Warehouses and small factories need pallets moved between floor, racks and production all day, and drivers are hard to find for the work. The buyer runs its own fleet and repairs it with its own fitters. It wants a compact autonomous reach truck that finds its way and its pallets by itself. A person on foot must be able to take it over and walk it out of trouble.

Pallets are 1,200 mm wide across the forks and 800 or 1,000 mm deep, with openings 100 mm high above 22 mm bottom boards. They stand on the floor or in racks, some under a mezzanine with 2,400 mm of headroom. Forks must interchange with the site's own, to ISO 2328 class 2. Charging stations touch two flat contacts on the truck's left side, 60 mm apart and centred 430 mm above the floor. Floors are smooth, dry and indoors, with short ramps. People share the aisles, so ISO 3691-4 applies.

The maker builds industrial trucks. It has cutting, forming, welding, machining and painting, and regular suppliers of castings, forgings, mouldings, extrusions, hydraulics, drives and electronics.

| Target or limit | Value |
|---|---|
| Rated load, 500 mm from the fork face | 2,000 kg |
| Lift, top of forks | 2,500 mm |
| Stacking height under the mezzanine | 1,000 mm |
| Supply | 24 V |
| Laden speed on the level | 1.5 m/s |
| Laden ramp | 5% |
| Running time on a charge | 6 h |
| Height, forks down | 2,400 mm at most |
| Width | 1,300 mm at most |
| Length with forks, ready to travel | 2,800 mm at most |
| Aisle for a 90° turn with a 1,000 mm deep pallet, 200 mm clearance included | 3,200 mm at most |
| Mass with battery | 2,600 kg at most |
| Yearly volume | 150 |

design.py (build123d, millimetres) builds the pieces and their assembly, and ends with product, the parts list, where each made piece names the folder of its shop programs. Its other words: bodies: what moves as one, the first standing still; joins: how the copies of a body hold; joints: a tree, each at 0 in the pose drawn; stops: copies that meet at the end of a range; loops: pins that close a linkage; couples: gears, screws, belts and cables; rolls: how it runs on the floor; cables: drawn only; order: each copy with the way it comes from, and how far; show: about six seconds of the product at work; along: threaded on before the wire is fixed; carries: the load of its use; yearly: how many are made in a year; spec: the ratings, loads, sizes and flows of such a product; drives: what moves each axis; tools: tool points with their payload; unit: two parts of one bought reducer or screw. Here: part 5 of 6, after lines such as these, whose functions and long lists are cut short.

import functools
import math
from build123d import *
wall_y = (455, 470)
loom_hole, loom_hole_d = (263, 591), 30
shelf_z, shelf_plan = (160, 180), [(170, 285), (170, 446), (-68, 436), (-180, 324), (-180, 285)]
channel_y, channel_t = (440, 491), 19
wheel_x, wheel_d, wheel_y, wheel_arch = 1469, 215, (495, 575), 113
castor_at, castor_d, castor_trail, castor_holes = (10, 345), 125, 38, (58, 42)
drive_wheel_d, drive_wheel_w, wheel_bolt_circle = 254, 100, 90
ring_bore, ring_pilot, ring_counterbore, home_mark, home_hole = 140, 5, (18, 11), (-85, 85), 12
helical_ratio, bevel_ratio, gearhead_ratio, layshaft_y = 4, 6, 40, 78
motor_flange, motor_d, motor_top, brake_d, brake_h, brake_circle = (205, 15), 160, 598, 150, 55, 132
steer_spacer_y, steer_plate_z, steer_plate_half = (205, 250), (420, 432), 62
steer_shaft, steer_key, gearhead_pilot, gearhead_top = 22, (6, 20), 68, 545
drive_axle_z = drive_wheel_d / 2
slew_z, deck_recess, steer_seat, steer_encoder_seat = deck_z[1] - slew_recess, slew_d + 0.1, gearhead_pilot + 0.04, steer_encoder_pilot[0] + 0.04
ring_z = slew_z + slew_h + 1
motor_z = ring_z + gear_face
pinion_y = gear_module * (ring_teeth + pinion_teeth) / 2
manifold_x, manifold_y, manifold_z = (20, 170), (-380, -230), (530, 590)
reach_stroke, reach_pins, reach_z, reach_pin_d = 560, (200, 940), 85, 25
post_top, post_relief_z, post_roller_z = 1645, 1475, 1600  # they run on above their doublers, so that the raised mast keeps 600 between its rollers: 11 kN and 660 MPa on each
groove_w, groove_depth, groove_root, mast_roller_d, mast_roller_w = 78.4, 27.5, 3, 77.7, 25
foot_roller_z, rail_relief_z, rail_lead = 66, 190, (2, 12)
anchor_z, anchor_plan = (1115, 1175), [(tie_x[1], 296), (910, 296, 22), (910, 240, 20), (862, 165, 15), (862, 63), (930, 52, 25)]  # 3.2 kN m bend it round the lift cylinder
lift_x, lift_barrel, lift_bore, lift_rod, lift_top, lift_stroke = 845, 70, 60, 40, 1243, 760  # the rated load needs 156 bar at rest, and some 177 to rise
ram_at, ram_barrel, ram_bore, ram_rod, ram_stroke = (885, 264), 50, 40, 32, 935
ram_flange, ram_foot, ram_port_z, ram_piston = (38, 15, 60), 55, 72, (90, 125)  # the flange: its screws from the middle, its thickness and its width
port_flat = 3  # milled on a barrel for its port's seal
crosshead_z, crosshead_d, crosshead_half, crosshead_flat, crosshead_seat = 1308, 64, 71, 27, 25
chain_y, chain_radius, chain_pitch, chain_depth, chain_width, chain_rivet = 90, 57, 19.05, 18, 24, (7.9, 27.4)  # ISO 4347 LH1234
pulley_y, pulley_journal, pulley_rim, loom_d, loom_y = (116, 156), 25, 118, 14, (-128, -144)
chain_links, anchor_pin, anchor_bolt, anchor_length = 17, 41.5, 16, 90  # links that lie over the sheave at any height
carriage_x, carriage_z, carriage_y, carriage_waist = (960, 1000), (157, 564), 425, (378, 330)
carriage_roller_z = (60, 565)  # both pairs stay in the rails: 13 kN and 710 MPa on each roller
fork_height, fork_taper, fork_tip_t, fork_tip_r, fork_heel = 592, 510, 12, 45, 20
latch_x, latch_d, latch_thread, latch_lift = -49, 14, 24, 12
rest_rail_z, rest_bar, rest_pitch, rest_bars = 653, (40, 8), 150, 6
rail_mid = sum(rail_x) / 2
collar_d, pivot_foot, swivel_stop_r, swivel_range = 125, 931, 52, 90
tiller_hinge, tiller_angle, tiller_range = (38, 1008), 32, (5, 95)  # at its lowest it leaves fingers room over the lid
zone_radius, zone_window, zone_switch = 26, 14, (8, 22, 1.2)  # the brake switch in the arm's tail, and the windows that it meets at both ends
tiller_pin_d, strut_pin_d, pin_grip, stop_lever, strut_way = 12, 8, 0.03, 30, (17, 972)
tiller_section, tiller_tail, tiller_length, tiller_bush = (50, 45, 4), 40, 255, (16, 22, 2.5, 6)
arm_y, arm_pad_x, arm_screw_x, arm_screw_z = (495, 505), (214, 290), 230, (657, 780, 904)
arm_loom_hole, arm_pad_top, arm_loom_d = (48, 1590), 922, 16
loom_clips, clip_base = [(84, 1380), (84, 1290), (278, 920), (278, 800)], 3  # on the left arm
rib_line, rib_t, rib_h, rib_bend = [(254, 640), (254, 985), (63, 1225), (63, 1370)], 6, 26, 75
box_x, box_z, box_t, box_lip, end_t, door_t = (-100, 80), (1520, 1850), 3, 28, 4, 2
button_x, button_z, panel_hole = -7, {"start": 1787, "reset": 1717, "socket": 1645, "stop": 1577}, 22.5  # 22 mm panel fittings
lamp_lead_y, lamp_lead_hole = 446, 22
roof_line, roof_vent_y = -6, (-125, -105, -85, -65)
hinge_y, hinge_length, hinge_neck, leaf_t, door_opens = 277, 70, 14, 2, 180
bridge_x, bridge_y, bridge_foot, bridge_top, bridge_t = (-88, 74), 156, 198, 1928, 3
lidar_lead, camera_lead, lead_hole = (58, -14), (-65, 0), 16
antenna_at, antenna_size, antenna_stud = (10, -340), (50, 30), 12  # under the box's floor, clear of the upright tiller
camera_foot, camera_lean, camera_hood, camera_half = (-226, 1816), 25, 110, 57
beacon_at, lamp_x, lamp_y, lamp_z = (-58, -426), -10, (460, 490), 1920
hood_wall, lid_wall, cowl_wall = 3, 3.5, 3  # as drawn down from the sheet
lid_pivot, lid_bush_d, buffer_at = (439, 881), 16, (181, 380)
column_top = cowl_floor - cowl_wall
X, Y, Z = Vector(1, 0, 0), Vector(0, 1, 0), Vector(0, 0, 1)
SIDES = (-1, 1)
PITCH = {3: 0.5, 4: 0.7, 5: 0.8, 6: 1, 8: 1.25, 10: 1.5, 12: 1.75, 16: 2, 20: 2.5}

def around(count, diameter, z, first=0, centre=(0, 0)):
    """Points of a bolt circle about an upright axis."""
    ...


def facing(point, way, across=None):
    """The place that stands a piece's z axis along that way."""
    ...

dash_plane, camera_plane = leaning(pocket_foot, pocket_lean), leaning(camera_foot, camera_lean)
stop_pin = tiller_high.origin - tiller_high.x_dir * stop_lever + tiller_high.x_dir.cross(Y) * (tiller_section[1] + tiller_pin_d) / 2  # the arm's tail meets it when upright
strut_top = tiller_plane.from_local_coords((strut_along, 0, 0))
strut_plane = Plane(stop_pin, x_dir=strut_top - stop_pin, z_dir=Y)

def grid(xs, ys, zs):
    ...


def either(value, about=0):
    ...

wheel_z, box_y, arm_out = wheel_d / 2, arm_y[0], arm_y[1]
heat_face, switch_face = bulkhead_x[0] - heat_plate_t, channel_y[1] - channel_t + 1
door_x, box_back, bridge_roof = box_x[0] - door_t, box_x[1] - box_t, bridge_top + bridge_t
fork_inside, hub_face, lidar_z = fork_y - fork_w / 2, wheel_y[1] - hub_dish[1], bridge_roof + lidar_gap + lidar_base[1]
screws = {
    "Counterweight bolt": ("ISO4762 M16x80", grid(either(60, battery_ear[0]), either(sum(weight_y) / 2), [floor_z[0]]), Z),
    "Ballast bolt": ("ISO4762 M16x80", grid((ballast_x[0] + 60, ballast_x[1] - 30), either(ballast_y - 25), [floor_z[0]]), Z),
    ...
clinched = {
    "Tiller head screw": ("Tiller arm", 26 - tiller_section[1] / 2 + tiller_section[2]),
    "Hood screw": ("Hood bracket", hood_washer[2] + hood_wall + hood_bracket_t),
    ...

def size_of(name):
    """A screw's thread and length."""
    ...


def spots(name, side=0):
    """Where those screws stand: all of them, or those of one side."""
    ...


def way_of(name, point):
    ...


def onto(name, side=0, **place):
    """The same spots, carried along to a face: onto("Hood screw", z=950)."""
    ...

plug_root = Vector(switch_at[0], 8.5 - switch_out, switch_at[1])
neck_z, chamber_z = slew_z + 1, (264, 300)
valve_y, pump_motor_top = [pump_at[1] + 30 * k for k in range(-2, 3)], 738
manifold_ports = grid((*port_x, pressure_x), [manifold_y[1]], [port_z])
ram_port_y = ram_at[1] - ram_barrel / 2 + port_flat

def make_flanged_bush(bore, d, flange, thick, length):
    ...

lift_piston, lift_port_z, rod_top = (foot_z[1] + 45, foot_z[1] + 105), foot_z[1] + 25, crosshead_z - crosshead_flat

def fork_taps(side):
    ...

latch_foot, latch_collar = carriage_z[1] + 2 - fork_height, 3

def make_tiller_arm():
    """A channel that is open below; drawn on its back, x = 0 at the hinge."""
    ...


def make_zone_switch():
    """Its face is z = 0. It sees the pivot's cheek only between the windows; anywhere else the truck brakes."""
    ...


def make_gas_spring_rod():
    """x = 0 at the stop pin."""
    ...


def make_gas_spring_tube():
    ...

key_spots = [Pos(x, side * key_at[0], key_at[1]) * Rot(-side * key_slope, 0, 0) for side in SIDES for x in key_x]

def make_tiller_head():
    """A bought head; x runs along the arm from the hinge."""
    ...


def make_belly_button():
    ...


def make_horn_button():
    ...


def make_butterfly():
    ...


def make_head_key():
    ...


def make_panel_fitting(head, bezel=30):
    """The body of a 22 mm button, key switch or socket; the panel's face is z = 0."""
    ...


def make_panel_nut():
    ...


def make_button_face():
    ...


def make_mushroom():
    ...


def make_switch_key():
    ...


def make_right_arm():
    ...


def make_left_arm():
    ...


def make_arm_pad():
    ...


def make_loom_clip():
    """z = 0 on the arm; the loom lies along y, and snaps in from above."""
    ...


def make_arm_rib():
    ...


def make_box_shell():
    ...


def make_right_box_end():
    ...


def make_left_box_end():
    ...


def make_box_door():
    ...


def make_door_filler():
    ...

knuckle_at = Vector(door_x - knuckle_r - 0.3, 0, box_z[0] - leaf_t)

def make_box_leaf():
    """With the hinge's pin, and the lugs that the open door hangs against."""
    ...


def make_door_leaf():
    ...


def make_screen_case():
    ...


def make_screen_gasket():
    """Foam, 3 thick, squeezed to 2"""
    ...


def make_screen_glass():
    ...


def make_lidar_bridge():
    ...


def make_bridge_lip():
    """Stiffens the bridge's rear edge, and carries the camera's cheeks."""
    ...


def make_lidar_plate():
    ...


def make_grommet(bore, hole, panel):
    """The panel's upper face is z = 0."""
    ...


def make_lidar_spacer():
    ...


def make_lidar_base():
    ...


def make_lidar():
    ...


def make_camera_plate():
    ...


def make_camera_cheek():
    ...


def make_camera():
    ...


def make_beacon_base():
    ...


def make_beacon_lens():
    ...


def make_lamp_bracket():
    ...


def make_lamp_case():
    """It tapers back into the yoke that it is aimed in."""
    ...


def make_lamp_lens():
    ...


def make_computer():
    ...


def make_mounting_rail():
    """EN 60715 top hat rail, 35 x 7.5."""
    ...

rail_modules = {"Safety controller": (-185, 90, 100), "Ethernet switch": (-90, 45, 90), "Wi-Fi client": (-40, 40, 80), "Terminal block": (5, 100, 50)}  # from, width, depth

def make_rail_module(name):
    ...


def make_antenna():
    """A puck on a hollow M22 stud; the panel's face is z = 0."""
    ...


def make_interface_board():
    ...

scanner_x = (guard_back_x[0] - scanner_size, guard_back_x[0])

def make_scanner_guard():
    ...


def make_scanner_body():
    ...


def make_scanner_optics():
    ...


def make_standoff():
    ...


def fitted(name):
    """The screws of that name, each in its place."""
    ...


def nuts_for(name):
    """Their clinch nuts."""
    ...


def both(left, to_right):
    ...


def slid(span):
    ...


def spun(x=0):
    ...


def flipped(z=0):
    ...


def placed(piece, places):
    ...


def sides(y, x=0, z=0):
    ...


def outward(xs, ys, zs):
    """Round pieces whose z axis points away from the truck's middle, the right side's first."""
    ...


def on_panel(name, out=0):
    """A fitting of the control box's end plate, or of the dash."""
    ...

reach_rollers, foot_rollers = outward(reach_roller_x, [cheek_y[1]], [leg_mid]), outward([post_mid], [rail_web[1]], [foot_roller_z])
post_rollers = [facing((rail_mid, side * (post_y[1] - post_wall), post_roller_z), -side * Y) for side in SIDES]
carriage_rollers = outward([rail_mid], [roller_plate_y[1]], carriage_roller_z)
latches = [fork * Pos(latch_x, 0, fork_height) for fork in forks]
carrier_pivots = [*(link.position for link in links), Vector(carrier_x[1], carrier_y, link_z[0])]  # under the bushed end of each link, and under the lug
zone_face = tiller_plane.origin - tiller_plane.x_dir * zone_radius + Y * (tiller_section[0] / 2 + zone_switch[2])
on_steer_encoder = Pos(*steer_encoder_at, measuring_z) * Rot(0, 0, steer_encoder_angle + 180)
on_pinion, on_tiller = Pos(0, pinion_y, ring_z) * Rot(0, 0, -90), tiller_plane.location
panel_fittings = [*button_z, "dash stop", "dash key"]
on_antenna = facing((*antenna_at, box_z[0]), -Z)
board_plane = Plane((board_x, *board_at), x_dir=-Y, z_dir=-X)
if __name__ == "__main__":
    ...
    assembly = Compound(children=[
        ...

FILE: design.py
        on_tiller * flipped(tiller_section[1] / 4) * make_tiller_arm(),  # Tiller arm-1
        *placed(make_flanged_bush(tiller_pin_d, *tiller_bush), outward([tiller_hinge[0]], [tiller_section[0] / 2], [tiller_hinge[1]])),  # Tiller bush
        facing(zone_face, Y) * make_zone_switch(),  # Zone switch-1
        strut_plane.location * make_gas_spring_rod(),  # Gas spring rod-1
        strut_plane.location * make_gas_spring_tube(),  # Gas spring tube-1
        on_tiller * make_tiller_head(),  # Tiller head-1
        on_tiller * make_belly_button(),  # Belly button-1
        on_tiller * make_horn_button(),  # Horn button-1
        *placed(make_butterfly(), [on_tiller * place for place in sides(72)]),  # Butterfly
        *placed(make_head_key(), [on_tiller * place for place in key_spots]),  # Head key

        make_right_arm(),  # Right arm-1
        make_left_arm(),  # Left arm-1
        *both(make_arm_pad(), slid((wall_y[1], arm_y[0]))),  # Arm pad
        *placed(make_arm_rib(), sides(arm_out + rib_h / 2)),  # Arm rib
        *placed(make_loom_clip(), [facing((x, arm_out, z), Y, X) for x, z in loom_clips]),  # Loom clip
        facing((loom_hole[0], wall_y[1], loom_hole[1]), Y) * make_grommet(arm_loom_d, loom_hole_d, wall_y[1] - wall_y[0]),  # Wall grommet-1
        facing((arm_loom_hole[0], arm_out, arm_loom_hole[1]), Y) * make_grommet(arm_loom_d, loom_hole_d, arm_out - box_y + end_t),  # Arm grommet-1
        make_box_shell(),  # Box shell-1
        make_right_box_end(),  # Right box end-1
        make_left_box_end(),  # Left box end-1
        make_box_door(),  # Box door-1
        make_door_filler(),  # Door filler-1

        *placed(make_box_leaf(), sides(hinge_y)),  # Box leaf
        *placed(make_door_leaf(), sides(hinge_y)),  # Door leaf
        make_screen_case(),  # Screen case-1
        make_screen_gasket(),  # Screen gasket-1
        make_screen_glass(),  # Screen glass-1
        on_panel("start") * make_panel_fitting(8, 42),  # Start button-1
        on_panel("start", 8) * make_button_face(),  # Start button face-1
        on_panel("reset") * make_panel_fitting(8, 42),  # Reset button-1
        on_panel("reset", 8) * make_button_face(),  # Reset button face-1
        on_panel("socket") * make_panel_fitting(4, 26),  # Service socket-1
        *placed(make_panel_fitting(14), [on_panel("stop"), on_panel("dash stop")]),  # Stop button
        *placed(make_mushroom(), [on_panel("stop", 14), on_panel("dash stop", 14)]),  # Stop mushroom
        on_panel("dash key") * make_panel_fitting(10),  # Key switch-1
        on_panel("dash key", 10) * make_switch_key(),  # Switch key-1
        *placed(make_panel_nut(), [on_panel(name, -end_t if name in button_z else -2 - hood_wall) for name in panel_fittings] + [on_antenna * Pos(0, 0, -box_t)]),  # Panel nut
        *placed(make_grommet(6, lead_hole, box_t), [Pos(*lead, box_z[1]) for lead in (lidar_lead, camera_lead)]),  # Roof grommet
        Pos(*lidar_lead, bridge_roof) * make_grommet(6, lead_hole, 2 * bridge_t),  # Bridge grommet-1
        *placed(make_grommet(4, lamp_lead_hole, box_t), [Pos(roof_line, y, box_z[1]) for y in either(lamp_lead_y)]),  # Lamp grommet
        make_lidar_bridge(),  # Lidar bridge-1
        make_bridge_lip(),  # Bridge lip-1
        make_lidar_plate(),  # Lidar plate-1
        *placed(make_lidar_spacer(), [Pos(p) for p in onto("Lidar base screw", z=bridge_roof)]),  # Lidar spacer
        make_lidar_base(),  # Lidar base-1
        make_lidar(),  # Lidar-1
        camera_plane.location * make_camera_plate(),  # Camera plate-1
        *placed(make_camera_cheek(), sides(camera_half - bridge_t / 2)),  # Camera cheek
        camera_plane.location * make_camera(),  # Camera-1
        Pos(*beacon_at, box_z[1]) * make_beacon_base(),  # Beacon base-1
        Pos(*beacon_at, box_z[1]) * make_beacon_lens(),  # Beacon lens-1
        *[Pos(lamp_x, 0, 0) * piece for piece in both(make_lamp_bracket(), spun())],  # Lamp bracket
        *[Pos(lamp_x, 0, 0) * piece for piece in both(make_lamp_case(), spun())],  # Lamp case
        *[Pos(lamp_x, 0, 0) * piece for piece in both(make_lamp_lens(), spun())],  # Lamp lens
        make_computer(),  # Computer-1
        make_mounting_rail(),  # Mounting rail-1
        make_rail_module("Safety controller"),  # Safety controller-1
        make_rail_module("Ethernet switch"),  # Ethernet switch-1
        make_rail_module("Wi-Fi client"),  # Wi-Fi client-1
        make_rail_module("Terminal block"),  # Terminal block-1
        on_antenna * make_antenna(),  # Wi-Fi antenna-1
        board_plane.location * make_interface_board(),  # Interface board-1
        *placed(make_standoff(), [facing(p, -X) for p in onto("Board screw", x=box_x[1])]),  # Board standoff
        make_scanner_guard(),  # Scanner guard-1
        make_scanner_body(),  # Scanner body-1
        make_scanner_optics(),  # Scanner optics-1

        *fitted("Counterweight bolt"),  # Counterweight bolt
        *fitted("Ballast bolt"),  # Ballast bolt
        *fitted("Battery screw"),  # Battery screw
        *fitted("Castor screw"),  # Castor screw
        *fitted("Skirt screw"),  # Skirt screw
        *fitted("Bumper screw"),  # Bumper screw
        *fitted("Side rail screw"),  # Side rail screw
        *fitted("Axle end bolt"),  # Axle end bolt
        *fitted("Hub cap screw"),  # Hub cap screw
        *fitted("Reach stop screw"),  # Reach stop screw
        *fitted("Target screw"),  # Target screw
        *fitted("Guard screw"),  # Guard screw
        *fitted("Slewing screw"),  # Slewing screw
        *fitted("Ring gear screw"),  # Ring gear screw
        *fitted("Motor bolt"),  # Motor bolt
        *fitted("Drive wheel bolt"),  # Drive wheel bolt
        *fitted("Brake screw"),  # Brake screw
        *fitted("Encoder screw"),  # Encoder screw
        *fitted("Steering plate bolt"),  # Steering plate bolt
        *fitted("Steering encoder screw"),  # Steering encoder screw
        *fitted("Gearhead screw"),  # Gearhead screw
        *fitted("Pinion screw"),  # Pinion screw
        *fitted("Servo screw"),  # Servo screw
        *fitted("Power unit bolt"),  # Power unit bolt
        *fitted("Heat plate screw"),  # Heat plate screw
        *fitted("Controller screw"),  # Controller screw
        *fitted("Switchgear screw"),  # Switchgear screw
        *fitted("Fuse screw"),  # Fuse screw
        *fitted("Charge plate screw"),  # Charge plate screw
        *fitted("Reach encoder screw"),  # Reach encoder screw
        *fitted("Mast encoder screw"),  # Mast encoder screw
        *fitted("Height encoder screw"),  # Height encoder screw
        *fitted("Carrier clamp screw"),  # Carrier clamp screw
        *fitted("Tie clamp screw"),  # Tie clamp screw
        *fitted("Bracket clamp screw"),  # Bracket clamp screw
        *fitted("Top stop screw"),  # Top stop screw
        *fitted("Ram foot screw"),  # Ram foot screw
        *fitted("Ram rod screw"),  # Ram rod screw
        *fitted("Anchor plate bolt"),  # Anchor plate bolt
        *fitted("Lift flange screw"),  # Lift flange screw
        *fitted("Pulley screw"),  # Pulley screw
        *fitted("Backrest bolt"),  # Backrest bolt
        *fitted("Duct screw"),  # Duct screw
        *fitted("Tip sensor screw"),  # Tip sensor screw
        *fitted("Fork scanner screw"),  # Fork scanner screw
        *fitted("Pallet camera screw"),  # Pallet camera screw
        *fitted("Column bracket bolt"),  # Column bracket bolt
        *fitted("Column screw"),  # Column screw
        *fitted("Angle sensor screw"),  # Angle sensor screw
        *fitted("Collar screw"),  # Collar screw
        *fitted("Pivot screw"),  # Pivot screw
        *fitted("Tiller head screw"),  # Tiller head screw
        *fitted("Hood bracket screw"),  # Hood bracket screw
        *fitted("Hood screw"),  # Hood screw
        *fitted("Right cowl screw"),  # Right cowl screw
        *fitted("Left cowl screw"),  # Left cowl screw
        *fitted("Lid pivot screw"),  # Lid pivot screw
        *fitted("Scanner screw"),  # Scanner screw
        *fitted("Arm screw"),  # Arm screw
        *fitted("Loom clip screw"),  # Loom clip screw
        *fitted("Box screw"),  # Box screw
        *fitted("Door corner screw"),  # Door corner screw
        *fitted("Door side screw"),  # Door side screw
        *fitted("Door blanking screw"),  # Door blanking screw
        *fitted("Filler screw"),  # Filler screw
        *fitted("Door leaf screw"),  # Door leaf screw
        *fitted("Box leaf screw"),  # Box leaf screw
        *fitted("Screen screw"),  # Screen screw
        *fitted("Bridge screw"),  # Bridge screw
        *fitted("Lidar plate screw"),  # Lidar plate screw
        *fitted("Lidar base screw"),  # Lidar base screw
        *fitted("Lidar screw"),  # Lidar screw
        *fitted("Camera screw"),  # Camera screw
        *fitted("Beacon screw"),  # Beacon screw
        *fitted("Lamp bracket screw"),  # Lamp bracket screw
        *fitted("Lamp screw"),  # Lamp screw
        *fitted("Computer screw"),  # Computer screw
        *fitted("Mounting rail screw"),  # Mounting rail screw
        *fitted("Board screw"),  # Board screw
        *nuts_for("Tiller head screw"),  # Tiller head nut
        *nuts_for("Hood screw"),  # Hood nut
        *nuts_for("Box screw"),  # Box nut
        *nuts_for("Door side screw"),  # Door side nut
        *nuts_for("Door corner screw"),  # Door corner nut
        *nuts_for("Filler screw"),  # Filler nut
        *nuts_for("Box leaf screw"),  # Box leaf nut
        *nuts_for("Bridge screw"),  # Bridge nut
        *nuts_for("Beacon screw"),  # Beacon nut
        *nuts_for("Lamp bracket screw"),  # Lamp bracket nut
        *nuts_for("Door leaf screw"),  # Door leaf nut
        *nuts_for("Door blanking screw"),  # Door blanking nut
        *nuts_for("Screen screw"),  # Screen nut
        *nuts_for("Lidar plate screw"),  # Lidar plate nut
        *nuts_for("Lidar base screw"),  # Lidar base nut
    ])


# The product
S355, S235, SHEET, ALLOY, C45 = "structural steel S355", "mild steel S235", "steel DC01", "alloy steel 42CrMo4", "steel C45"
BLUE, GREY, BLACK, WHITE, PALE, ZINC = "#7479a8 paint", "#969696 paint", "#333333 paint", "#f4f4f4 paint", "#dde5f5 paint", "zinc steel"
ORANGE, RED, DARK, LIGHT, RUBBER = "#fbad4c plastic", "#e03030 plastic", "#333333 plastic", "#969696 plastic", "black rubber"


def made(material, finish, *names):
    return {name: {"folder": name.lower().replace(" ", "_"), "material": material, "finish": finish} for name in names}


def unit(bought, parts):
    """A bought unit, part by part: its finish, material, grams and threads."""
    return {name: {"bought": bought, "finish": finish, "material": material, "grams": grams, **({"threads": sum(threads, [])} if threads else {})} for name, (finish, material, grams, *threads) in parts.items()}


def thread(points, way, d, length, male=False, pitch=None):
    return [{"male": male, "d": d, "pitch": pitch or PITCH[d], "from": list(Vector(p)), "to": list(Vector(p) + way * length)} for p in points]


def no(name, *numbers):
    return [f"{name}-{k}" for k in numbers]


def one(*names, copy=1):
    return [f"{name}-{copy}" for name in names]


def two(*names):
    return [f"{name}-{k}" for name in names for k in (1, 2)]


def screwed(*names, side=0):
    return [f"{name}-{k}" for name in names for k, point in enumerate(spots(name), 1) if point[1] * side >= 0]


def nut_of(name):
    return name.replace("screw", "nut")


def nuts(name, side=0):
    return [nut_of(copy) for copy in screwed(name, side=side)]


def up_to(name, count):
    return no(name, *range(1, count + 1))


HANDS = ((1, -1, "right", "Right"), (2, 1, "left", "Left"))
origin = [(0, 0, 0)]
panel_thread, port_thread = thread(origin, -Z, 22, 22, True, 1.5), thread(origin, -Z, 16, 12, True, 1.5)

pieces = {
    **made(S235, BLUE, "Right wall", "Left wall", "Right skirt", "Left skirt", "Skirt strip", "Skirt panel", "Bulkhead", "Battery floor", "Deck", "Castor shelf", "Tail weight"),
    **made(S235, GREY, "Front wall", "Front bar", "Counterweight", "Ballast slab", "Switch flag", "Leg pad", "Leg end plate", "Leg floor", "Right leg shell", "Left leg shell", "Wire eye", "Fork duct",
           "Backrest hoop", "Backrest rail", "Backrest bar", "Backrest side", "Scanner shelf", "Carrier lug", "Clamp lug", "Loop bracket"),
    **made(S355, GREY, "Right nose", "Left nose", "Axle heel", "Stub axle", "Reach stop", "Cylinder lug", "Reach cheek", "Cheek key", "Bumper plate", "Cross web", "Base plate", "Post tie", "Post doubler",
           "Ram rib", "Post rib", "Middle tie", "Foot tie", "Anchor plate", "Carriage plate", "Roller plate", "Chain lug", "Top stop", "Tiller arm"),
    **made(S355, WHITE, "Top tie"),
    **made(S235, "#c8c8c8 paint", "Guard hook", "Guard tab"),
    **made(S355, GREY, "Right channel", "Left channel", "Right post", "Left post"),  # rolled mast channel is 25MnV5, weldable, 520 MPa at yield
    **made(ALLOY, GREY, "Crosshead", "Chain sheave"),
    **made(ALLOY, "steel", "Ring gear", "Steering pinion"),
    **made(C45, ZINC, "Cylinder pin", "Tiller shaft"),
    **made(S235, ZINC, "Axle washer", "Steering spacer", "Steering plate", "Column bracket", "Hood bracket", "Lid bush", "Carrier link"),
    **made(S235, GREY, "Hub cap", "End washer"),
    **made("ductile iron", "#c8c8c8 paint", "Wheel hub"),
    **made("ductile iron", "#524944 paint", "Tiller pivot"),
    **made("aluminium 6061-T6", "aluminium", "Heat plate", "Tiller column", "Tiller collar", "Lidar base"),
    **made("aluminium 6061-T6", "#524944 paint", "Pivot cap"),
    **made("aluminium 6063-T6", WHITE, "Side rail"),
    **made("aluminium 5052-H32", GREY, "Dash panel"),
    **made("acetal (POM)", LIGHT, "Loom pulley"),
    **made("ABS", "#7479a8 plastic", "Hood", "Battery lid"),
    **made("ABS", LIGHT, "Cowl", "Cowl web"),
    **made("PA12", LIGHT, "Cowl tongue"),
    **made("PA12", "#808080 plastic", "Scanner guard"),
    **made(S235, BLACK, "Right arm", "Left arm", "Arm pad", "Arm rib"),
    **made(SHEET, BLACK, "Box door", "Door filler", "Lidar bridge", "Bridge lip", "Lidar plate", "Camera plate", "Camera cheek", "Lamp bracket"),
    **made(SHEET, PALE, "Box shell"),
    **made(S235, PALE, "Right box end", "Left box end"),
    **made("FR4", "green", "Interface board"),

    **unit("safety edge 35 mm with 8k2 end resistor, formed to a U", {"Rear safety edge": (RUBBER, "rubber EPDM", 1900)}),
    **unit("safety edge 32 x 28 mm with 8k2 end resistor, 1090 long, switching within 5 mm", {"Side safety edge": (RUBBER, "rubber EPDM", 650)}),
    **unit("spacer sleeve 6.6 x 20 x 10", {"Rail sleeve": (ZINC, S235, 22)}),
    **unit("RFID-coded safety switch M18 x 1, 24 V, PL e, two channels, with lock nut and angled plug", {"Reach switch": (GREY, "stainless steel 304", 150, thread([(0, 0, -plug_root.Y - switch_face)], -Z, 18, channel_t - 1, True, 1))}),
    **unit("coded RFID target 20 x 6 for a safety switch, for mounting on metal", {"Switch target": (DARK, "PBT-GF30", 3)}),
    **unit("polyurethane press-on tyre 215 x 80 on a steel band, bore 155, 2000 kg", {"Tyre band": ("#c8c8c8 paint", S235, 1580), "Load tyre": (ORANGE, "TPU", 1450)}),
    **unit("taper roller bearing 30208 with a Nilos sealing ring", {"Wheel bearing inner ring": ("steel", "bearing steel 100Cr6", 280), "Wheel bearing outer ring": ("steel", "bearing steel 100Cr6", 140)}),
    **unit("laminated shim 17 x 38, peeled in layers of 0.05 to about 1", {"Axle shim": ("steel", "stainless steel 304", 7)}),
    **unit("sprung swivel castor 125 x 38 polyurethane, 400 kg, its spring set to 30 kg", {"Castor plate": (ZINC, S235, 750), "Castor fork": (GREY, S235, 1100), "Castor wheel": (ORANGE, "TPU", 900)}),
    **unit("four-point slewing bearing 160 x 295 x 35", {"Slewing outer ring": ("steel", ALLOY, 4700), "Slewing inner ring": ("steel", ALLOY, 5500)}),
    **unit("helical and bevel wheel gearbox 24:1, 1560 kg wheel load", {
        "Gearbox housing": (BLACK, "ductile iron", 24000, thread(onto("Ring gear screw", z=neck_z), -Z, 10, 29)), "Gearbox pinion": ("steel", ALLOY, 110), "Gearbox layshaft": ("steel", ALLOY, 3300),
        "Gearbox output": ("steel", ALLOY, 4600, thread(around(5, wheel_bolt_circle, 8), Z, 12, 18))}),
    **unit("polyurethane drive wheel 254 x 100, 1560 kg", {"Drive wheel centre": (GREY, "ductile iron", 7000), "Drive tyre": (ORANGE, "TPU", 1900)}),
    **unit("induction traction motor 24 V 2.5 kW, 7.1 N m at 3350 rpm, 21 N m peak, with thermistor", {
        "Motor housing": ("aluminium", "aluminium A356", 5200, thread(onto("Brake screw", z=motor_top), -Z, 6, 14)), "Motor stator": ("copper", "copper", 10500), "Motor rotor": ("steel", C45, 5300)}),
    **unit("spring-applied brake 24 V 40 W, 32 N m", {"Drive brake": (ZINC, S235, 5000, thread(onto("Encoder screw", z=motor_top + brake_h), -Z, 3, 8))}),
    **unit("hollow-shaft safety encoder 5 to 24 V, PL d, 1024 lines, with two separate outputs", {"Drive encoder": (DARK, "PBT-GF30", 120)}),
    **unit("multi-turn absolute safety encoder 58 mm, 24 V, PL d, CANopen Safety, with a measuring pinion module 3, 18 teeth", {
        "Steering encoder": ("aluminium", "aluminium 6061-T6", 300, thread(onto("Steering encoder screw", z=steer_plate_z[1]), Z, 4, 10)), "Measuring shaft": ("steel", "stainless steel 304", 70),
        "Measuring pinion": (DARK, "acetal (POM)", 45)}),
    **unit("inductive proximity switch M12 x 1, 24 V", {"Home switch": (ZINC, "brass C360", 30, thread([(*home_mark, motor_z + 2)], Z, 12, steer_plate_z[1] - motor_z - 2, True, 1))}),
    **unit("planetary gearhead reducer 40:1, 110 N m", {"Gearhead case": (BLACK, "aluminium 6061-T6", 2300, thread(onto("Servo screw", z=gearhead_top), -Z, 5, 14)), "Gearhead input": ("steel", ALLOY, 120), "Gearhead output": ("steel", ALLOY, 1100, thread([(0, 0, 0.5)], Z, 8, 21.5))}),
    **unit("parallel key DIN 6885 B 6 x 6 x 20", {"Steering key": ("steel", C45, 6)}),
    **unit("servo motor 24 V 750 W, 2.39 N m at 3000 rpm, with absolute encoder", {"Servo case": (BLACK, "aluminium 6061-T6", 2000), "Servo rotor": ("steel", C45, 900)}),
    **unit("hydraulic power unit 24 V 4.5 kW with DC motor, gear pump, tank and solenoid valves", {  # 12.5 l/min, 7 l; its reliefs open at 200 bar, 13 % over what lifts the rated load, and at 120 for the reach
        "Manifold": ("aluminium", "aluminium 6061-T6", 3400, thread(onto("Power unit bolt", x=manifold_x[1]), -X, 10, 25), thread(manifold_ports, -Y, 16, 14, pitch=1.5)),
        "Oil tank": ("white plastic", "HDPE", 5800), "Gear pump": ("aluminium", "aluminium A356", 2200),
        "Pump motor": (BLACK, S235, 12500), "Solenoid valve": (DARK, S235, 350)}),
    **unit("banjo hose end M16 x 1.5 with bonded seals, DN8, 250 bar", {"Hose elbow": (ZINC, S235, 150, port_thread)}),
    **unit("pressure sensor 250 bar, M16 x 1.5, 24 V, two channels", {"Pressure sensor": ("steel", "stainless steel 304", 90, port_thread)}),
    **unit("AC traction controller 24 V 450 A, CAN", {"Traction controller": (DARK, "aluminium 6061-T6", 1700)}),
    **unit("pump and valve controller 24 V 350 A, CAN, five coil outputs", {"Pump controller": (DARK, "aluminium 6061-T6", 1700)}),
    **unit("steering servo driver 24 V 100 A, CAN, with safe torque off", {"Steering controller": (DARK, "aluminium 6061-T6", 1200)}),
    **unit("isolated DC converter 24 V to 24 V 300 W, fused, with remote on/off", {"Converter": ("aluminium", "aluminium 6061-T6", 1200)}),
    **unit("main contactor 24 V 400 A with mirror contact", {"Main contactor": (DARK, "PBT-GF30", 750)}),
    **unit("fuse 300 A, slow, in a covered holder", {"Main fuse": (DARK, "PBT-GF30", 260)}),
    **unit("fuses 80 A and 20 A in a covered holder", {"Branch fuses": (DARK, "PBT-GF30", 180)}),
    **unit("safety input and output module 24 V, CANopen Safety, PL e, with 8k2 edge inputs, a safe speed input and five safe outputs of 4 A", {"Body IO module": ("#f0c818 plastic", "PBT-GF30", 380)}),
    **unit("charging socket 24 V 120 A with two flat contacts", {"Charge plate": (DARK, "PA6-GF30", 240), "Charge contact": ("copper", "copper", 95)}),
    **unit("LiFePO4 traction battery 24 V 210 Ah with protection BMS, thermistors and charge relay", {
        "Battery case": (GREY, S235, 64000), "Battery cell": ("#3a6fc4 plastic", "aluminium 3003-H14", 4100), "Battery manager": (DARK, "PC", 900), "Battery plug": (RED, "PC", 350)}),
    **unit("draw-wire encoder 3 m, 24 V, CAN", {"Draw-wire encoder": ("aluminium", "aluminium 6061-T6", 420)}),
    **unit("combined roller bearing 101.2 mm on a 50 mm weld stud, with adjustable side roller", {"Reach roller stud": ("steel", S355, 950), "Reach roller ring": ("steel", "bearing steel 100Cr6", 980)}),
    **unit("combined roller bearing 77.7 mm on a 40 mm weld stud, with adjustable side roller", {"Mast roller stud": ("steel", S355, 580), "Mast roller ring": ("steel", "bearing steel 100Cr6", 520)}),
    **unit("combined roller bearing 77.7 mm on a short 30 mm stud bevelled for a plug weld, with adjustable side roller", {"Foot roller stud": ("steel", S355, 480), "Foot roller ring": ("steel", "bearing steel 100Cr6", 520)}),
    **{name: piece for *_, hand, Hand in HANDS for name, piece in unit(f"rolled mast profile 25MnV5, I 115 x 66, supplied 2100 long, straight and coped, {hand} hand", {f"{Hand} mast rail": (GREY, S355, 53200)}).items()},
    **unit("hydraulic cylinder 50/30 x 560, eye ends for 25 mm pins, 180 bar", {"Reach barrel": (GREY, S355, 6300), "Reach rod": ("chrome", C45, 4700)}),
    **unit("external circlip DIN 471 25 x 1.2", {"Circlip 25": ("blackened steel", "spring steel", 2)}),
    **unit("external circlip DIN 471 35 x 1.5", {"Circlip 35": ("blackened steel", "spring steel", 4)}),
    **unit("single-acting hydraulic lift cylinder 40/32 x 935, displacement type, with burst valve, 250 bar", {
        "Ram barrel": (GREY, S355, 7000, thread([(0, ram_port_y - ram_at[1], ram_port_z)], Y, 16, 14, pitch=1.5)), "Ram rod": ("chrome", C45, 6500, thread([(0, 0, anchor_z[0])], -Z, 12, 25))}),
    **unit("single-acting hydraulic lift cylinder 60/40 x 760, flange mounted, 250 bar", {
        "Lift barrel": (GREY, S355, 12500, thread([(0, lift_barrel / 2 - port_flat, lift_port_z)], -Y, 16, 17, pitch=1.5)), "Lift rod": (GREY, C45, 11000, thread([(0, 0, rod_top)], Z, 20, 28, True))}),
    **unit("hose burst valve M16 x 1.5", {"Burst valve": (ZINC, S235, 100, port_thread)}),
    **unit("double-row ball bearing 3207-2RS", {"Sheave bearing inner ring": ("steel", "bearing steel 100Cr6", 140), "Sheave bearing outer ring": ("steel", "bearing steel 100Cr6", 300)}),
    **unit("leaf chain LH1234, 67 links, 75 kN", {"Leaf chain": (GREY, ALLOY, 900)}),  # the grams of the links over the sheave
    **unit("leaf chain anchor bolt M16 with pin", {"Chain anchor": (GREY, ALLOY, 320, thread(origin, -Z, anchor_bolt, anchor_length, True))}),
    **{name: piece for _, side, hand, Hand in HANDS for name, piece in unit(f"forged fork arm ISO 2328 2B, 122 x 40 x 800, 1250 kg at 500, tapped for a tip sensor, {hand} hand", {f"{Hand} fork": (
        GREY, ALLOY, 50300, thread([(latch_x, 0, fork_height)], -Z, latch_thread, fork_height - carriage_z[1], pitch=1.5), thread(fork_taps(side), side * Y, 4, 14))}).items()},
    **unit("spring latch pin M24 x 1.5 with lifting knob, for fork arms", {"Latch sleeve": (ZINC, S235, 70, thread(origin, -Z, latch_thread, -latch_foot, True, 1.5)), "Latch pin": (ZINC, C45, 70)}),
    **unit("fork-tip photoelectric sensor 24 V", {"Tip sensor": (LIGHT, "zinc", 110)}),
    **unit("depth camera 24 V 4 W for pallet detection, with a CAN junction", {"Pallet camera": (LIGHT, "aluminium A380", 250)}),
    **unit("2D safety laser scanner 24 V 4 W, PL d, on a foot", {"Fork scanner": (LIGHT, "aluminium A380", 280)}),
    **unit("2D safety laser scanner 24 V 4 W, PL d", {"Scanner body": ("#5ab4f5 plastic", "aluminium A380", 220, thread(onto("Scanner screw", x=scanner_x[1]), -X, 5, 12)), "Scanner optics": (DARK, "PC", 40)}),
    **unit("large washer ISO 7093 M6", {"Hood washer": (ZINC, S235, 3)}),
    **unit("rubber buffer 20 mm with M6 stud", {"Lid buffer": (RUBBER, "rubber NR", 14, thread(origin, -Z, 6, 10, True))}),
    **unit("hollow-shaft angle sensor 24 V, two channels, with a rotor for a flatted 25 mm shaft", {"Angle sensor": (DARK, "PBT-GF30", 50), "Sensor rotor": (DARK, "PBT-GF30", 10)}),
    **unit("inductive safety switch M8 x 1, 24 V, PL d", {"Zone switch": (ZINC, "stainless steel 304", 12, thread(origin, -Z, zone_switch[0], zone_switch[2] + tiller_section[2], True, 1))}),
    **unit("flanged plain bush 10 x 14 x 6", {"Carrier bush": ("bronze", "sintered bronze", 7)}),
    **unit("shoulder screw ISO 7379 10 x 20", {"Carrier pivot screw": ("blackened steel", ALLOY, 28, thread(origin, -Z, 8, 13, True))}),
    **unit("stacked twin clamp DIN 3015-3, four ways of 14 and two of 8", {"Carrier clamp": (DARK, "PP", 75)}),
    **unit("twin clamp DIN 3015-3, 2 x 14", {"Hose clamp": (DARK, "PP", 35)}),
    **unit("flanged plain bush 12 x 16 x 6", {"Tiller bush": ("bronze", "sintered bronze", 9)}),
    **unit("gas spring 6/15, stroke 60, 400 N, with eyes for 8 and 12 mm pins", {"Gas spring rod": ("chrome", C45, 35), "Gas spring tube": (BLACK, S235, 80)}),
    **unit("tiller head 24 V, CAN, with butterfly switches, belly button, horn and six keys", {
        "Tiller head": (LIGHT, "PA6-GF30", 1500), "Belly button": ("#f59a1e plastic", "PA6", 60), "Horn button": ("#f59a1e plastic", "PA6", 6), "Butterfly": (RED, "PA6", 25), "Head key": ("#dde5f5 plastic", "PA6", 4)}),
    **unit("constant-torque hinge 70 mm, 6 N m, with a stop at 180 degrees", {"Box leaf": (WHITE, S235, 120), "Door leaf": (BLACK, S235, 55)}),
    **unit("touch screen 10 inch, 24 V 12 W", {"Screen case": (BLACK, "aluminium 5052-H32", 1300), "Screen gasket": (RUBBER, "foam", 2), "Screen glass": ("#fafafa plastic", "glass", 130)}),
    **unit("lit push button 22 mm, green, 24 V", {"Start button": (WHITE, "stainless steel 304", 40, panel_thread), "Start button face": ("#7fd67f plastic", "PC", 2)}),
    **unit("lit push button 22 mm, yellow, 24 V", {"Reset button": (WHITE, "stainless steel 304", 40, panel_thread), "Reset button face": ("#e6dc82 plastic", "PC", 2)}),
    **unit("service socket 22 mm with cap", {"Service socket": (LIGHT, "PA6", 25, panel_thread)}),
    **unit("latching mushroom stop switch for a 22 mm hole, 24 V, two NC contacts", {"Stop button": ("#dddddd plastic", "PA6", 45, panel_thread), "Stop mushroom": (RED, "PA6", 15)}),
    **unit("key switch 22 mm, 24 V 6 A", {"Key switch": (BLACK, "zinc", 60, panel_thread), "Switch key": (DARK, "brass C260", 8)}),
    **unit("panel nut M22 x 1.5", {"Panel nut": (DARK, "PA6", 3, thread(origin, -Z, 22, 7, pitch=1.5))}),
    **unit("cable grommet 6 x 16 for a 3 mm panel", {"Roof grommet": (RUBBER, "rubber EPDM", 2)}),
    **unit("cable grommet 6 x 16 for a 6 mm panel", {"Bridge grommet": (RUBBER, "rubber EPDM", 3)}),
    **unit("cable grommet 4 x 22 for a 3 mm panel", {"Lamp grommet": ("#969696 rubber", "rubber EPDM", 4)}),
    **unit("cable grommet 16 x 30 for a 15 mm panel", {"Wall grommet": (RUBBER, "rubber EPDM", 12)}),
    **unit("cable grommet 16 x 30 for a 14 mm panel", {"Arm grommet": (RUBBER, "rubber EPDM", 12)}),
    **unit("split cable grommet 70 x 75, six ways of 14 and two of 8", {"Deck grommet": (RUBBER, "rubber EPDM", 200)}),
    **unit("split cable grommet 56 x 50, three ways of 14 and one of 8", {"Web grommet": (RUBBER, "rubber EPDM", 70)}),
    **unit("split cable grommet 34, two ways of 14", {"Loom grommet": (RUBBER, "rubber EPDM", 48)}),
    **unit("cable grommet 14 x 30 for a 20 mm panel", {"Hose grommet": (RUBBER, "rubber EPDM", 16)}),
    **unit("cable grommet 8 x 30 for a 20 mm panel", {"Lead grommet": (RUBBER, "rubber EPDM", 20)}),
    **unit("conduit clip 16 mm", {"Loom clip": (DARK, "PA6", 2)}),
    **unit("spacer sleeve 4.5 x 14 x 10", {"Lidar spacer": (DARK, "PA6", 2)}),
    **unit("3D lidar 360 degrees, 24 V 6.5 W", {"Lidar": ("#555555 paint", "aluminium A380", 265, thread(onto("Lidar screw", z=lidar_z), Z, 3, 7))}),
    **unit("depth camera 24 V 4 W", {"Camera": ("aluminium", "aluminium A380", 190, thread(grid(either(22), [35], [-bridge_t]), -Z, 4, 8))}),
    **unit("LED beacon with buzzer 24 V 3 W", {"Beacon base": ("#c8c8c8 plastic", "PC", 120), "Beacon lens": ("#10d818 plastic", "PC", 45)}),
    **unit("LED zone lamp 24 V 6 W", {"Lamp case": (BLACK, "aluminium A380", 320, thread([(0, lamp_y[1], lamp_z)], Y, 6, 12)), "Lamp lens": ("#8c2020 plastic", "PC", 6)}),
    **unit("fanless navigation computer 24 V 45 W", {"Computer": (BLACK, "aluminium 6063-T6", 2400)}),
    **unit("top hat rail EN 60715 35 x 7.5", {"Mounting rail": (ZINC, SHEET, 110)}),
    **unit("safety controller 24 V, PL e, rail clip", {"Safety controller": ("#f0c818 plastic", "PC", 420)}),
    **unit("Ethernet switch 24 V 5 W, rail clip", {"Ethernet switch": (DARK, "aluminium 6063-T6", 350)}),
    **unit("dual-band Wi-Fi client 24 V 5 W, rail clip", {"Wi-Fi client": (DARK, "aluminium 6063-T6", 300)}),
    **unit("dual-band Wi-Fi puck antenna for a 22 mm hole, with a coaxial lead and RP-SMA plug", {"Wi-Fi antenna": (DARK, "PC", 80, thread(origin, -Z, 22, antenna_stud, True, 1.5))}),
    **unit("fused terminal block 24 V, 16 ways, rail clip", {"Terminal block": (LIGHT, "PA6", 240)}),
    **{name: {"bought": standard} for name, standard in {
        "Anchor nut": "ISO4032 M16", "Anchor lock nut": "ISO4035 M16", "Tiller bearing inner ring": "BEARING 6005", "Tiller bearing outer ring": "BEARING 6005", "Swing stop pin": "ISO2338 12x28",
        "Tiller stop pin": "ISO2338 12x100", "Tiller hinge pin": "ISO2338 12x120", "Gas spring pin": "ISO2338 8x50", "Steering dowel": "ISO2338 10x100", "Neck dowel": "ISO2338 8x60", "Board standoff": "STANDOFF M3x12"}.items()},
    **{name: {"bought": standard} for name, (standard, *_) in screws.items()},
    **{nut_of(name): {"bought": f"CLINCH M{size_of(name)[0]}"} for name in clinched},
}
on_door = [name for name, (sheet, _) in clinched.items() if sheet == "Box door"]
door_screws = {copy.lower().replace("-", " "): (copy, point) for name in ("Door corner screw", "Door side screw") for copy, point in zip(screwed(name), spots(name))}

bodies = {
    "frame": one("Bulkhead"),
    "steering": one("Slewing inner ring", "Ring gear", "Gearbox housing", "Neck dowel", "Motor housing", "Motor stator", "Drive brake", "Drive encoder") + screwed("Ring gear screw", "Motor bolt", "Brake screw", "Encoder screw"),
    "drive wheel": one("Gearbox output", "Drive wheel centre", "Drive tyre") + screwed("Drive wheel bolt"),
    "layshaft": one("Gearbox layshaft"),
    "drive rotor": one("Motor rotor", "Gearbox pinion"),
    "steering pinion": one("Gearhead output", "Steering key", "Steering pinion", "Pinion screw") + no("End washer", 2),
    "measuring pinion": one("Measuring shaft", "Measuring pinion"),
    "servo rotor": one("Servo rotor", "Gearhead input"),
    "reach carriage": two("Reach cheek", "Cheek key", "Post doubler", "Ram rib", "Post rib", "Clamp lug", "Ram barrel", "Mast roller stud", "Hose grommet", "Hose clamp") + one("Cylinder pin", "Draw-wire encoder", "Wire eye", copy=2)
    + one("Right post", "Left post", "Cross web", "Base plate", "Post tie", "Switch flag", "Switch target", "Reach rod", "Scanner shelf", "Fork scanner", "Web grommet", "Lead grommet", "Carrier lug") + no("Cylinder lug", 3, 4) + no("Circlip 25", 3, 4)
    + no("Carrier bush", 5, 6) + no("Hose elbow", 5, 6) + up_to("Reach roller stud", 4) + screwed("Target screw", "Ram foot screw", "Mast encoder screw", "Fork scanner screw", "Tie clamp screw"),
    "rear link": one("Carrier link") + two("Carrier bush", "Carrier clamp", "Carrier clamp screw") + no("Carrier pivot screw", 2),
    "front link": no("Carrier link", 2) + [c for name in ("Carrier bush", "Carrier clamp", "Carrier clamp screw") for c in no(name, 3, 4)] + no("Carrier pivot screw", 3),
    "inner mast": two("Foot roller stud", "Top stop", "Ram rod", "Chain anchor", "Anchor nut", "Anchor lock nut") + no("Hose clamp", 3, 4)
    + one("Right mast rail", "Left mast rail", "Top tie", "Middle tie", "Foot tie", "Loop bracket", "Wire eye", "Anchor plate", "Loom grommet", "Lift barrel", "Burst valve")
    + screwed("Ram rod screw", "Anchor plate bolt", "Lift flange screw", "Top stop screw", "Bracket clamp screw"),
    "crosshead": one("Lift rod", "Crosshead", "End washer", "Pulley screw") + two("Sheave bearing inner ring", "Circlip 35", "Leaf chain"),
    "loom pulley": one("Loom pulley"),
    "fork carriage": one("Carriage plate", "Right fork", "Left fork", "Backrest hoop", "Backrest rail", "Pallet camera") + no("Draw-wire encoder", 3) + up_to("Backrest bar", rest_bars) + no("Mast roller stud", *range(3, 7))
    + two("Roller plate", "Chain lug", "Latch sleeve", "Fork duct", "Tip sensor", "Backrest side") + [c for name in ("Chain anchor", "Anchor nut", "Anchor lock nut") for c in no(name, 3, 4)]
    + screwed("Backrest bolt", "Duct screw", "Tip sensor screw", "Pallet camera screw", "Height encoder screw"),
    "tiller swivel": one("Tiller shaft", "Sensor rotor", "Tiller pivot", "Swing stop pin", "Tiller stop pin", "Tiller hinge pin") + two("Tiller bearing inner ring", "Pivot cap") + no("Circlip 25", 5) + screwed("Pivot screw"),
    "tiller": one("Tiller arm", "Gas spring pin", "Zone switch", "Tiller head", "Belly button", "Horn button") + two("Tiller bush", "Butterfly") + up_to("Head key", len(key_spots)) + screwed("Tiller head screw") + nuts("Tiller head screw"),
    "gas spring rod": one("Gas spring rod"),
    "gas spring tube": one("Gas spring tube"),
    "battery lid": one("Battery lid"),
    "box door": one("Box door", "Screen case", "Screen gasket", "Screen glass") + two("Door leaf") + screwed(*on_door) + [nut for name in on_door for nut in nuts(name)],
    **{name: [copy] for name, (copy, _) in door_screws.items()},
    **{f"{hand} wheel": one("Wheel hub", "Tyre band", "Load tyre", "Hub cap", copy=k) + no("Wheel bearing outer ring", 2 * k - 1, 2 * k) + screwed("Hub cap screw", side=side) for k, side, hand, _ in HANDS},
    **{f"{hand} castor": one("Castor fork", copy=k) for k, _, hand, _ in HANDS},
    **{f"{hand} castor wheel": one("Castor wheel", copy=k) for k, _, hand, _ in HANDS},
    **{f"{hand} sheave": one("Chain sheave", "Sheave bearing outer ring", copy=k) for k, _, hand, _ in HANDS},
    **{f"reach roller {k}": no("Reach roller ring", k) for k in range(1, 5)},
    **{f"mast roller {k}": no("Mast roller ring", k) for k in range(1, 7)},
    **{f"{hand} foot roller": no("Foot roller ring", k) for k, _, hand, _ in HANDS},
    **{f"{hand} latch": no("Latch pin", k) for k, _, hand, _ in HANDS},
}


def joined(how, first, *others):
    return [[first, other, how] for group in others for other in ([group] if isinstance(group, str) else group)]


joins = [
    *joined("weld", "Bulkhead-1", one("Battery floor", "Right wall", "Left wall", "Deck", "Right channel", "Left channel"), two("Castor shelf", "Cylinder lug", "Tail weight")),
    *joined("weld", "Deck-1", two("Tail weight")),
    *joined("weld", "Battery floor-1", one("Front wall", "Right wall", "Left wall")),
    *joined("weld", "Front wall-1", one("Right wall", "Left wall", "Front bar")),
    *joined("weld", "Cross web-1", one("Base plate", "Carrier lug"), two("Reach cheek", "Ram rib")),
    *joined("weld", "Base plate-1", "Scanner shelf-1", "Wire eye-2", no("Cylinder lug", 3, 4), two("Reach cheek", "Ram rib", "Post rib")),
    *joined("weld", "Post tie-1", two("Clamp lug")),
    *joined("weld", "Loop bracket-1", one("Foot tie", "Wire eye")),
    *joined("weld", "Reach cheek-1", "Switch flag-1"),
    *joined("weld", "Carriage plate-1", two("Roller plate", "Chain lug")),
    *joined("weld", "Backrest rail-1", "Backrest hoop-1", up_to("Backrest bar", rest_bars), two("Backrest side")),
    *joined("weld", "Backrest hoop-1", up_to("Backrest bar", rest_bars), two("Backrest side")),
    *joined("weld", "Box shell-1", one("Right box end", "Left box end")),
    *joined("weld", "Lidar bridge-1", "Bridge lip-1"),
    *joined("weld", "Guard hook-1", two("Guard tab")),
    *joined("press", "Tiller hinge pin-1", two("Pivot cap")),
    *joined("glue", "Bumper plate-1", "Rear safety edge-1"),
    *joined("glue", "Hood-1", two("Cowl web")),
    *joined("press", "Deck-1", two("Steering dowel")),
    *joined("press", "Gearbox housing-1", "Neck dowel-1"),
    *(join for k, eye in enumerate((*two("Carrier link"), "Carrier lug-1"), 1) for join in joined("press", eye, no("Carrier bush", 2 * k - 1, 2 * k))),
    *joined("snap", "Cross web-1", one("Web grommet", "Lead grommet"), two("Hose grommet")),
    *joined("snap", "Anchor plate-1", "Loom grommet-1"),
    *joined("press", "Box shell-1", up_to("Board standoff", 4)),
    *joined("snap", "Box shell-1", two("Roof grommet", "Lamp grommet")),
    *joined("snap", "Lidar bridge-1", "Bridge grommet-1"),
    *joined("snap", "Deck-1", two("Deck grommet")),
    *joined("snap", "Left wall-1", "Wall grommet-1"),
    *joined("snap", "Left box end-1", "Arm grommet-1"),
    *(join for name, (sheet, _) in clinched.items() if sheet not in ("box end", "Hood bracket") for join in joined("press", f"{sheet}-1", nuts(name))),
    *joined("clamp", "Mounting rail-1", one(*rail_modules)),
    *joined("press", "Tiller shaft-1", two("Tiller bearing inner ring")),
    *joined("press", "Motor rotor-1", "Gearbox pinion-1"),  # on a keyed taper with a nut
    *joined("press", "Gearhead input-1", "Servo rotor-1"),  # the gearhead's own clamping hub
    *joined("press", "Measuring shaft-1", "Measuring pinion-1"),
    *joined("press", "Tiller pivot-1", one("Swing stop pin", "Tiller stop pin", "Tiller hinge pin")),
    *joined("press", "Tiller arm-1", "Gas spring pin-1", two("Tiller bush")),
    *joined("press", "Tiller column-1", two("Tiller bearing outer ring")),
    *joined("snap", "Tiller shaft-1", "Circlip 25-5"),
    *joined("snap", "Crosshead-1", two("Circlip 35")),
    *(join for k, side, _, hand in HANDS for join in [
        *joined("weld", f"{hand} channel-1", one(f"{hand} wall", f"{hand} leg shell", f"{hand} nose"), one("Leg floor", "Axle heel", "Stub axle", copy=k)),
        *joined("weld", f"{hand} leg shell-1", one(f"{hand} wall", f"{hand} nose"), one("Leg floor", "Leg end plate", copy=k), no("Leg pad", k, k + 2)),
        *joined("weld", f"Axle heel-{k}", f"Stub axle-{k}"),
        *joined("weld", f"{hand} skirt-1", one("Castor shelf", "Skirt strip", copy=k)),
        *joined("weld", f"{hand} post-1", one("Base plate", "Post tie"), one("Reach cheek", "Cheek key", "Post doubler", copy=k)),
        *joined("weld", f"Post rib-{k}", one("Ram rib", "Reach cheek", copy=k), f"{hand} post-1"),
        *joined("weld", f"{hand} mast rail-1", one("Top tie", "Middle tie", "Foot tie"), f"Foot roller stud-{k}"),
        *joined("weld", f"{hand} arm-1", one("Arm pad", "Arm rib", copy=k)),
        *joined("weld", f"Camera cheek-{k}", one("Camera plate", "Bridge lip")),
        *joined("glue", f"Lamp case-{k}", f"Lamp lens-{k}"),
        *joined("glue", f"Side rail-{k}", f"Side safety edge-{k}"),
        *joined("press", f"{hand} box end-1", nuts("Box screw", side), nuts("Door side screw", side)),
        *joined("press", f"Hood bracket-{k}", nuts("Hood screw", side)),
        *joined("press", f"Wheel hub-{k}", f"Tyre band-{k}", no("Wheel bearing outer ring", 2 * k - 1, 2 * k)),
        *joined("press", f"Chain sheave-{k}", f"Sheave bearing outer ring-{k}"),
        *joined("weld", f"Reach cheek-{k}", no("Reach roller stud", 2 * k - 1, 2 * k)),
        *joined("weld", f"{hand} post-1", f"Mast roller stud-{k}"),
        *joined("weld", f"Roller plate-{k}", no("Mast roller stud", 2 * k + 1, 2 * k + 2)),
        *joined("snap", f"Cylinder pin-{k}", no("Circlip 25", 2 * k - 1, 2 * k))]),
]


def joint(kind, name, on, moves, at, axis, **more):
    return {"name": name, "type": kind, "on": on, "moves": moves, "at": list(Vector(at)), "axis": list(axis), **more}


def idler(body, on, at, axis=Y):
    return joint("hinge", body, on, body, at, axis)


lid_opens = 167.5  # it lies back on the front wall
unscrewed = 360 * math.ceil(size_of("Door corner screw")[1] / PITCH[4])
tiller_stops = [angle - tiller_angle for angle in tiller_range]
joints = [
    joint("hinge", "steer", "frame", "steering", (0, 0, slew_z), Z, range=either(90)),
    joint("hinge", "drive", "steering", "drive wheel", (0, 0, drive_axle_z), Y),
    joint("slide", "reach", "frame", "reach carriage", (reach_pins[1], 0, reach_z), X, range=[0, reach_stroke]),
    joint("slide", "mast lift", "reach carriage", "inner mast", (rail_mid, 0, anchor_z[0]), Z, range=[0, ram_stroke]),
    joint("slide", "free lift", "inner mast", "crosshead", (lift_x, 0, lift_top), Z, range=[0, lift_stroke]),
    joint("slide", "forks", "inner mast", "fork carriage", (rail_mid, 0, carriage_roller_z[1]), Z, range=[0, 2 * lift_stroke]),

    joint("hinge", "tiller swing", "frame", "tiller swivel", (0, 0, column_top), Z, range=either(swivel_range)),
    joint("hinge", "tiller", "tiller swivel", "tiller", (tiller_hinge[0], 0, tiller_hinge[1]), Y, range=tiller_stops, holds_by="posed"),  # let go, its gas spring lifts it upright
    joint("hinge", "gas spring foot", "tiller swivel", "gas spring rod", stop_pin, Y),
    joint("slide", "gas spring", "gas spring rod", "gas spring tube", strut_top, strut_plane.x_dir),
    joint("hinge", "battery lid", "frame", "battery lid", (lid_pivot[0], 0, lid_pivot[1]), Y, range=[0, lid_opens], holds_by="hand", after={"reach": 50}),  # stood upright, it pulls forward off its bushes by hand, and the battery comes straight out
    *(joint("screw", name, "frame", name, point, -X, pitch=PITCH[4], range=[0, unscrewed], comes_out=True) for name, (_, point) in door_screws.items()),
    joint("hinge", "box door", "frame", "box door", knuckle_at, -Y, range=[0, door_opens], holds_by=one("Box leaf", "Door leaf"), after={"tiller": tiller_stops[1], **dict.fromkeys(door_screws, unscrewed)}),
    idler("layshaft", "steering", (0, layshaft_y, chamber_z[0]), Z),
    idler("drive rotor", "steering", (0, 0, motor_z), Z),
    idler("steering pinion", "frame", (0, pinion_y, ring_z), Z),
    idler("measuring pinion", "frame", on_steer_encoder.position, Z),
    idler("servo rotor", "frame", (0, pinion_y, gearhead_top), Z),
    idler("loom pulley", "crosshead", (lift_x, -sum(pulley_y) / 2, crosshead_z)),
    idler("rear link", "frame", carrier_pivots[0], Z),
    idler("front link", "rear link", carrier_pivots[1], Z),
    *(each for k, side, hand, _ in HANDS for each in [
        joint("slide", f"{hand} latch", "fork carriage", f"{hand} latch", latches[k - 1].position, Z, range=[0, latch_lift]),
        idler(f"{hand} foot roller", "inner mast", foot_rollers[k - 1].position),
        idler(f"{hand} wheel", "frame", (wheel_x, side * sum(wheel_y) / 2, wheel_z)),
        idler(f"{hand} castor", "frame", (castor_at[0], side * castor_at[1], shelf_z[0]), Z),
        idler(f"{hand} castor wheel", f"{hand} castor", (castor_at[0] - castor_trail, side * castor_at[1], castor_d / 2)),
        idler(f"{hand} sheave", "crosshead", (lift_x, side * chain_y, crosshead_z))]),
    *(idler(f"reach roller {k}", "reach carriage", place.position) for k, place in enumerate(reach_rollers, 1)),
    *(idler(f"mast roller {k}", "reach carriage" if k <= len(post_rollers) else "fork carriage", place.position) for k, place in enumerate(post_rollers + carriage_rollers, 1)),
]


def stops_of(name, ends, *between):
    return [{"joint": name, "at": at, "between": one(*between)} for at in ends]


def put(copies, way=Z, travel=400, *then):
    """A step of assembly: the copies, and the way that they come from."""
    if then:
        return {"put": copies, "path": [list(way * travel), *(list(move) for move in then)]}
    return {"put": copies, "from": list(way), "travel": travel}


def each_side(name, travel=300, way=Y, numbers=((1,), (2,))):
    return [put(no(name, *some), side * way, travel) for side, some in zip(SIDES, numbers)]


def handed(name, travel=300):
    return [put(one(f"{hand} {name}"), side * Y, travel) for _, side, _, hand in HANDS]


def drive_in(*names, travel=None):
    """Those screws, each from its head's side."""
    steps = []
    for name in names:
        far = travel or size_of(name)[1] + 5
        for side in SIDES if isinstance(screws[name][2], str) else [0]:
            steps.append(put(screwed(name, side=side), -way_of(name, (0, side, 0)), far))
    return steps


def press_in(*names, side=0):
    """The clinch nuts of those screws."""
    return [put(nuts(name, side), way_of(name, (0, side, 0)), 45) for name in names]


def group(name, way, travel, *steps, then=()):
    return [{"group": name, "steps": [each for step in steps for each in (step if isinstance(step, list) else [step])]}, put([f"@{name}"], way, travel, *then)]


def rollers(kind, numbers, way):
    """The rings go on once the studs are welded in."""
    return [put(no(f"{kind} roller {part}", *numbers), way, 60) for part in ("stud", "ring")]


def bushes(pivot):
    return [put(no("Carrier bush", 2 * pivot - 1), -Z, 15), put(no("Carrier bush", 2 * pivot), Z, 15)]


def bearing(name, k, way, travel=100):
    return put(one(f"{name} bearing inner ring", f"{name} bearing outer ring", copy=k), way, travel)


def anchors(numbers, *nuts_below):
    return [put(no("Chain anchor", *numbers), Z, 1100), *(put(no(nut, *numbers), -Z, 60, -X * 300) for nut in nuts_below)]


def fitting(names, nut, way, copy=1):
    return [put(one(*names, copy=copy), way, 80), put(no("Panel nut", nut), -way, 55)]


mast_way_in = post_roller_z + mast_roller_d / 2 + 5 - rail_relief_z  # so high, the rollers pass the flanges where those are cut away
order = [
    put(one("Bulkhead")), put(one("Battery floor"), X), put(one("Front wall"), X), put(one("Front bar")), *handed("wall"), put(one("Deck"), -X), put(two("Castor shelf"), -X), put(two("Tail weight"), -X), put(two("Cylinder lug"), -Z, 100),
    *handed("channel"), put(two("Axle heel"), -Z, 100), *each_side("Leg floor"), *each_side("Leg end plate"), *handed("leg shell"), *handed("nose"), *each_side("Leg pad", numbers=((1, 3), (2, 4))),
    *each_side("Stub axle"), put(one("Right skirt", "Left skirt"), -X), put(two("Skirt strip"), -Z, 250),
    put(two("Deck grommet"), Z, 60), put(one("Ballast slab"), Z, 700), *drive_in("Ballast bolt"), put(two("Castor plate", "Castor fork", "Castor wheel"), -Z, 200), *drive_in("Castor screw"),
    *(step for k, side, hand, _ in HANDS for step in [
        *group(f"{hand} wheel", side * Y, 120, put(no("Wheel hub", k)), put(one("Tyre band", "Load tyre", copy=k), side * Y, 120), bearing("Wheel", 2 * k - 1, -side * Y), bearing("Wheel", 2 * k, side * Y)),
        *(put(no(name, k), side * Y, 60) for name in ("Axle shim", "Axle washer", "Axle end bolt", "Hub cap"))]),
    *drive_in("Hub cap screw"),
    *group("controllers", Z, 600, put(one("Heat plate")), put(one("Traction controller", "Pump controller", "Steering controller", "Converter"), -X, 100), drive_in("Controller screw")), *drive_in("Heat plate screw", travel=400),
    put(one("Slewing outer ring", "Slewing inner ring"), Z, 700), *drive_in("Slewing screw"),
    *group("wheel gearbox", -Z, 400, put(one("Gearbox housing", "Gearbox layshaft", "Gearbox output")), put(one("Neck dowel"), Z, 30), put(one("Drive wheel centre", "Drive tyre"), -Y, 200), drive_in("Drive wheel bolt")),
    put(one("Ring gear"), Z, 600), *drive_in("Ring gear screw"), put(two("Main contactor"), Z, 500), put(one("Body IO module"), Z, 500), put(one("Main fuse", "Branch fuses"), X, 100), *drive_in("Switchgear screw"), *drive_in("Fuse screw", travel=80),
    *group("motor", Z, 700, put(one("Motor housing", "Motor stator", "Motor rotor")), put(one("Gearbox pinion"), -Z, 60)), *drive_in("Motor bolt"), put(one("Drive brake")), *drive_in("Brake screw"), put(one("Drive encoder")), *drive_in("Encoder screw"),
    put(two("Steering dowel"), Z, 100), put(one("Steering spacer"), Z, 600),
    *group("steering plate", Z, 600, put(one("Steering plate")), put(one("Steering encoder", "Measuring shaft"), Z, 60), drive_in("Steering encoder screw"), put(one("Measuring pinion"), -Z, 30)),
    *drive_in("Steering plate bolt"), put(one("Home switch"), Z, 60),
    *group("steering gear", Z, 600, put(one("Gearhead case", "Gearhead input", "Gearhead output")), put(one("Steering key"), -Y, 80), put(one("Steering pinion"), -Z, 60), put(no("End washer", 2), -Z, 30), drive_in("Pinion screw"),
           put(one("Servo case", "Servo rotor"), Z, 80), drive_in("Servo screw")),
    *drive_in("Gearhead screw"),
    *group("power unit", -X, 400, put(one("Manifold", "Oil tank", "Gear pump", "Pump motor") + up_to("Solenoid valve", len(valve_y))), put(up_to("Hose elbow", 4) + one("Pressure sensor"), Y, 30)), *drive_in("Power unit bolt"),
    put(one("Charge plate") + two("Charge contact"), Y, 150), *drive_in("Charge plate screw"),
    put(no("Draw-wire encoder", 1), -Z, 250), *drive_in("Reach encoder screw"),
    *group("tiller column", Z, 300, put(one("Tiller column")), bearing("Tiller", 1, -Z, 140), bearing("Tiller", 2, Z), put(one("Tiller shaft"), Z, 140), put(no("Circlip 25", 5), -Z, 120), put(one("Angle sensor", "Sensor rotor"), -Z, 120),
           drive_in("Angle sensor screw", travel=120), put(one("Column bracket"), -Z, 60), drive_in("Column screw")),
    *drive_in("Column bracket bolt"), put(two("Counterweight"), Z, 700), *drive_in("Counterweight bolt"),
    *group("reach carriage", X, 1300, put(one("Cross web")), put(one("Base plate"), X), each_side("Reach cheek"), put(one("Right post", "Left post"), Z, 300), put(two("Cheek key")), each_side("Post doubler", 60), put(one("Switch flag"), -Y, 60),
           put(one("Post tie", "Carrier lug"), -X), put(two("Ram rib") + no("Cylinder lug", 3, 4), -Z, 100), put(two("Post rib"), -Z, 100), put(one("Scanner shelf") + no("Wire eye", 2) + two("Clamp lug"), Z, 60),
           rollers("Reach", (1, 2), -Y), rollers("Reach", (3, 4), Y),
           rollers("Mast", (1,), Y), rollers("Mast", (2,), -Y), bushes(3), put(one("Web grommet", "Lead grommet") + two("Hose grommet"), -X, 60), put(no("Draw-wire encoder", 2), X, 100), drive_in("Mast encoder screw", travel=80),
           put(one("Switch target"), -Y, 30), drive_in("Target screw"), put(two("Hose clamp"), X, 60), drive_in("Tie clamp screw"), put(one("Fork scanner"), X, 100), drive_in("Fork scanner screw")),
    *(step for k, name in enumerate(("rear link", "front link"), 1) for step in [
        *group(name, -Z, 100, put(no("Carrier link", k)), bushes(k), put(no("Carrier clamp", 2 * k - 1, 2 * k), -Z, 30), put(no("Carrier clamp screw", 2 * k - 1, 2 * k), -Z, 90)), put(no("Carrier pivot screw", k), -Z, 40)]),
    put(no("Carrier pivot screw", 3), Z, 40),
    put(one("Reach barrel", "Reach rod"), -Z, 150), put(two("Cylinder pin"), Y, 80), *each_side("Circlip 25", 20, numbers=((1, 3), (2, 4))),
    put(two("Reach stop"), X, 100), *drive_in("Reach stop screw"), put(one("Reach switch"), -Y, 120),
    put(two("Ram barrel", "Ram rod"), Z, 200), *drive_in("Ram foot screw"), *each_side("Hose elbow", 30, -Y, ((5,), (6,))),
    *group("inner mast", Z, mast_way_in, put(one("Right mast rail", "Left mast rail")), put(one("Top tie"), Z, 100), put(one("Middle tie", "Foot tie"), -X, 200), put(one("Loop bracket"), -X, 60), put(one("Wire eye"), -X, 60),
           rollers("Foot", (1,), -Y), rollers("Foot", (2,), Y), put(one("Anchor plate"), X, 200), drive_in("Anchor plate bolt"), put(one("Loom grommet"), Z, 60), put(no("Hose clamp", 3, 4), -X, 60), drive_in("Bracket clamp screw"),
           put(one("Lift barrel", "Lift rod"), Z, 2000), drive_in("Lift flange screw"), put(one("Burst valve"), Y, 60), anchors((1, 2), "Anchor nut", "Anchor lock nut"), then=[X * 400]),
    *drive_in("Ram rod screw"),
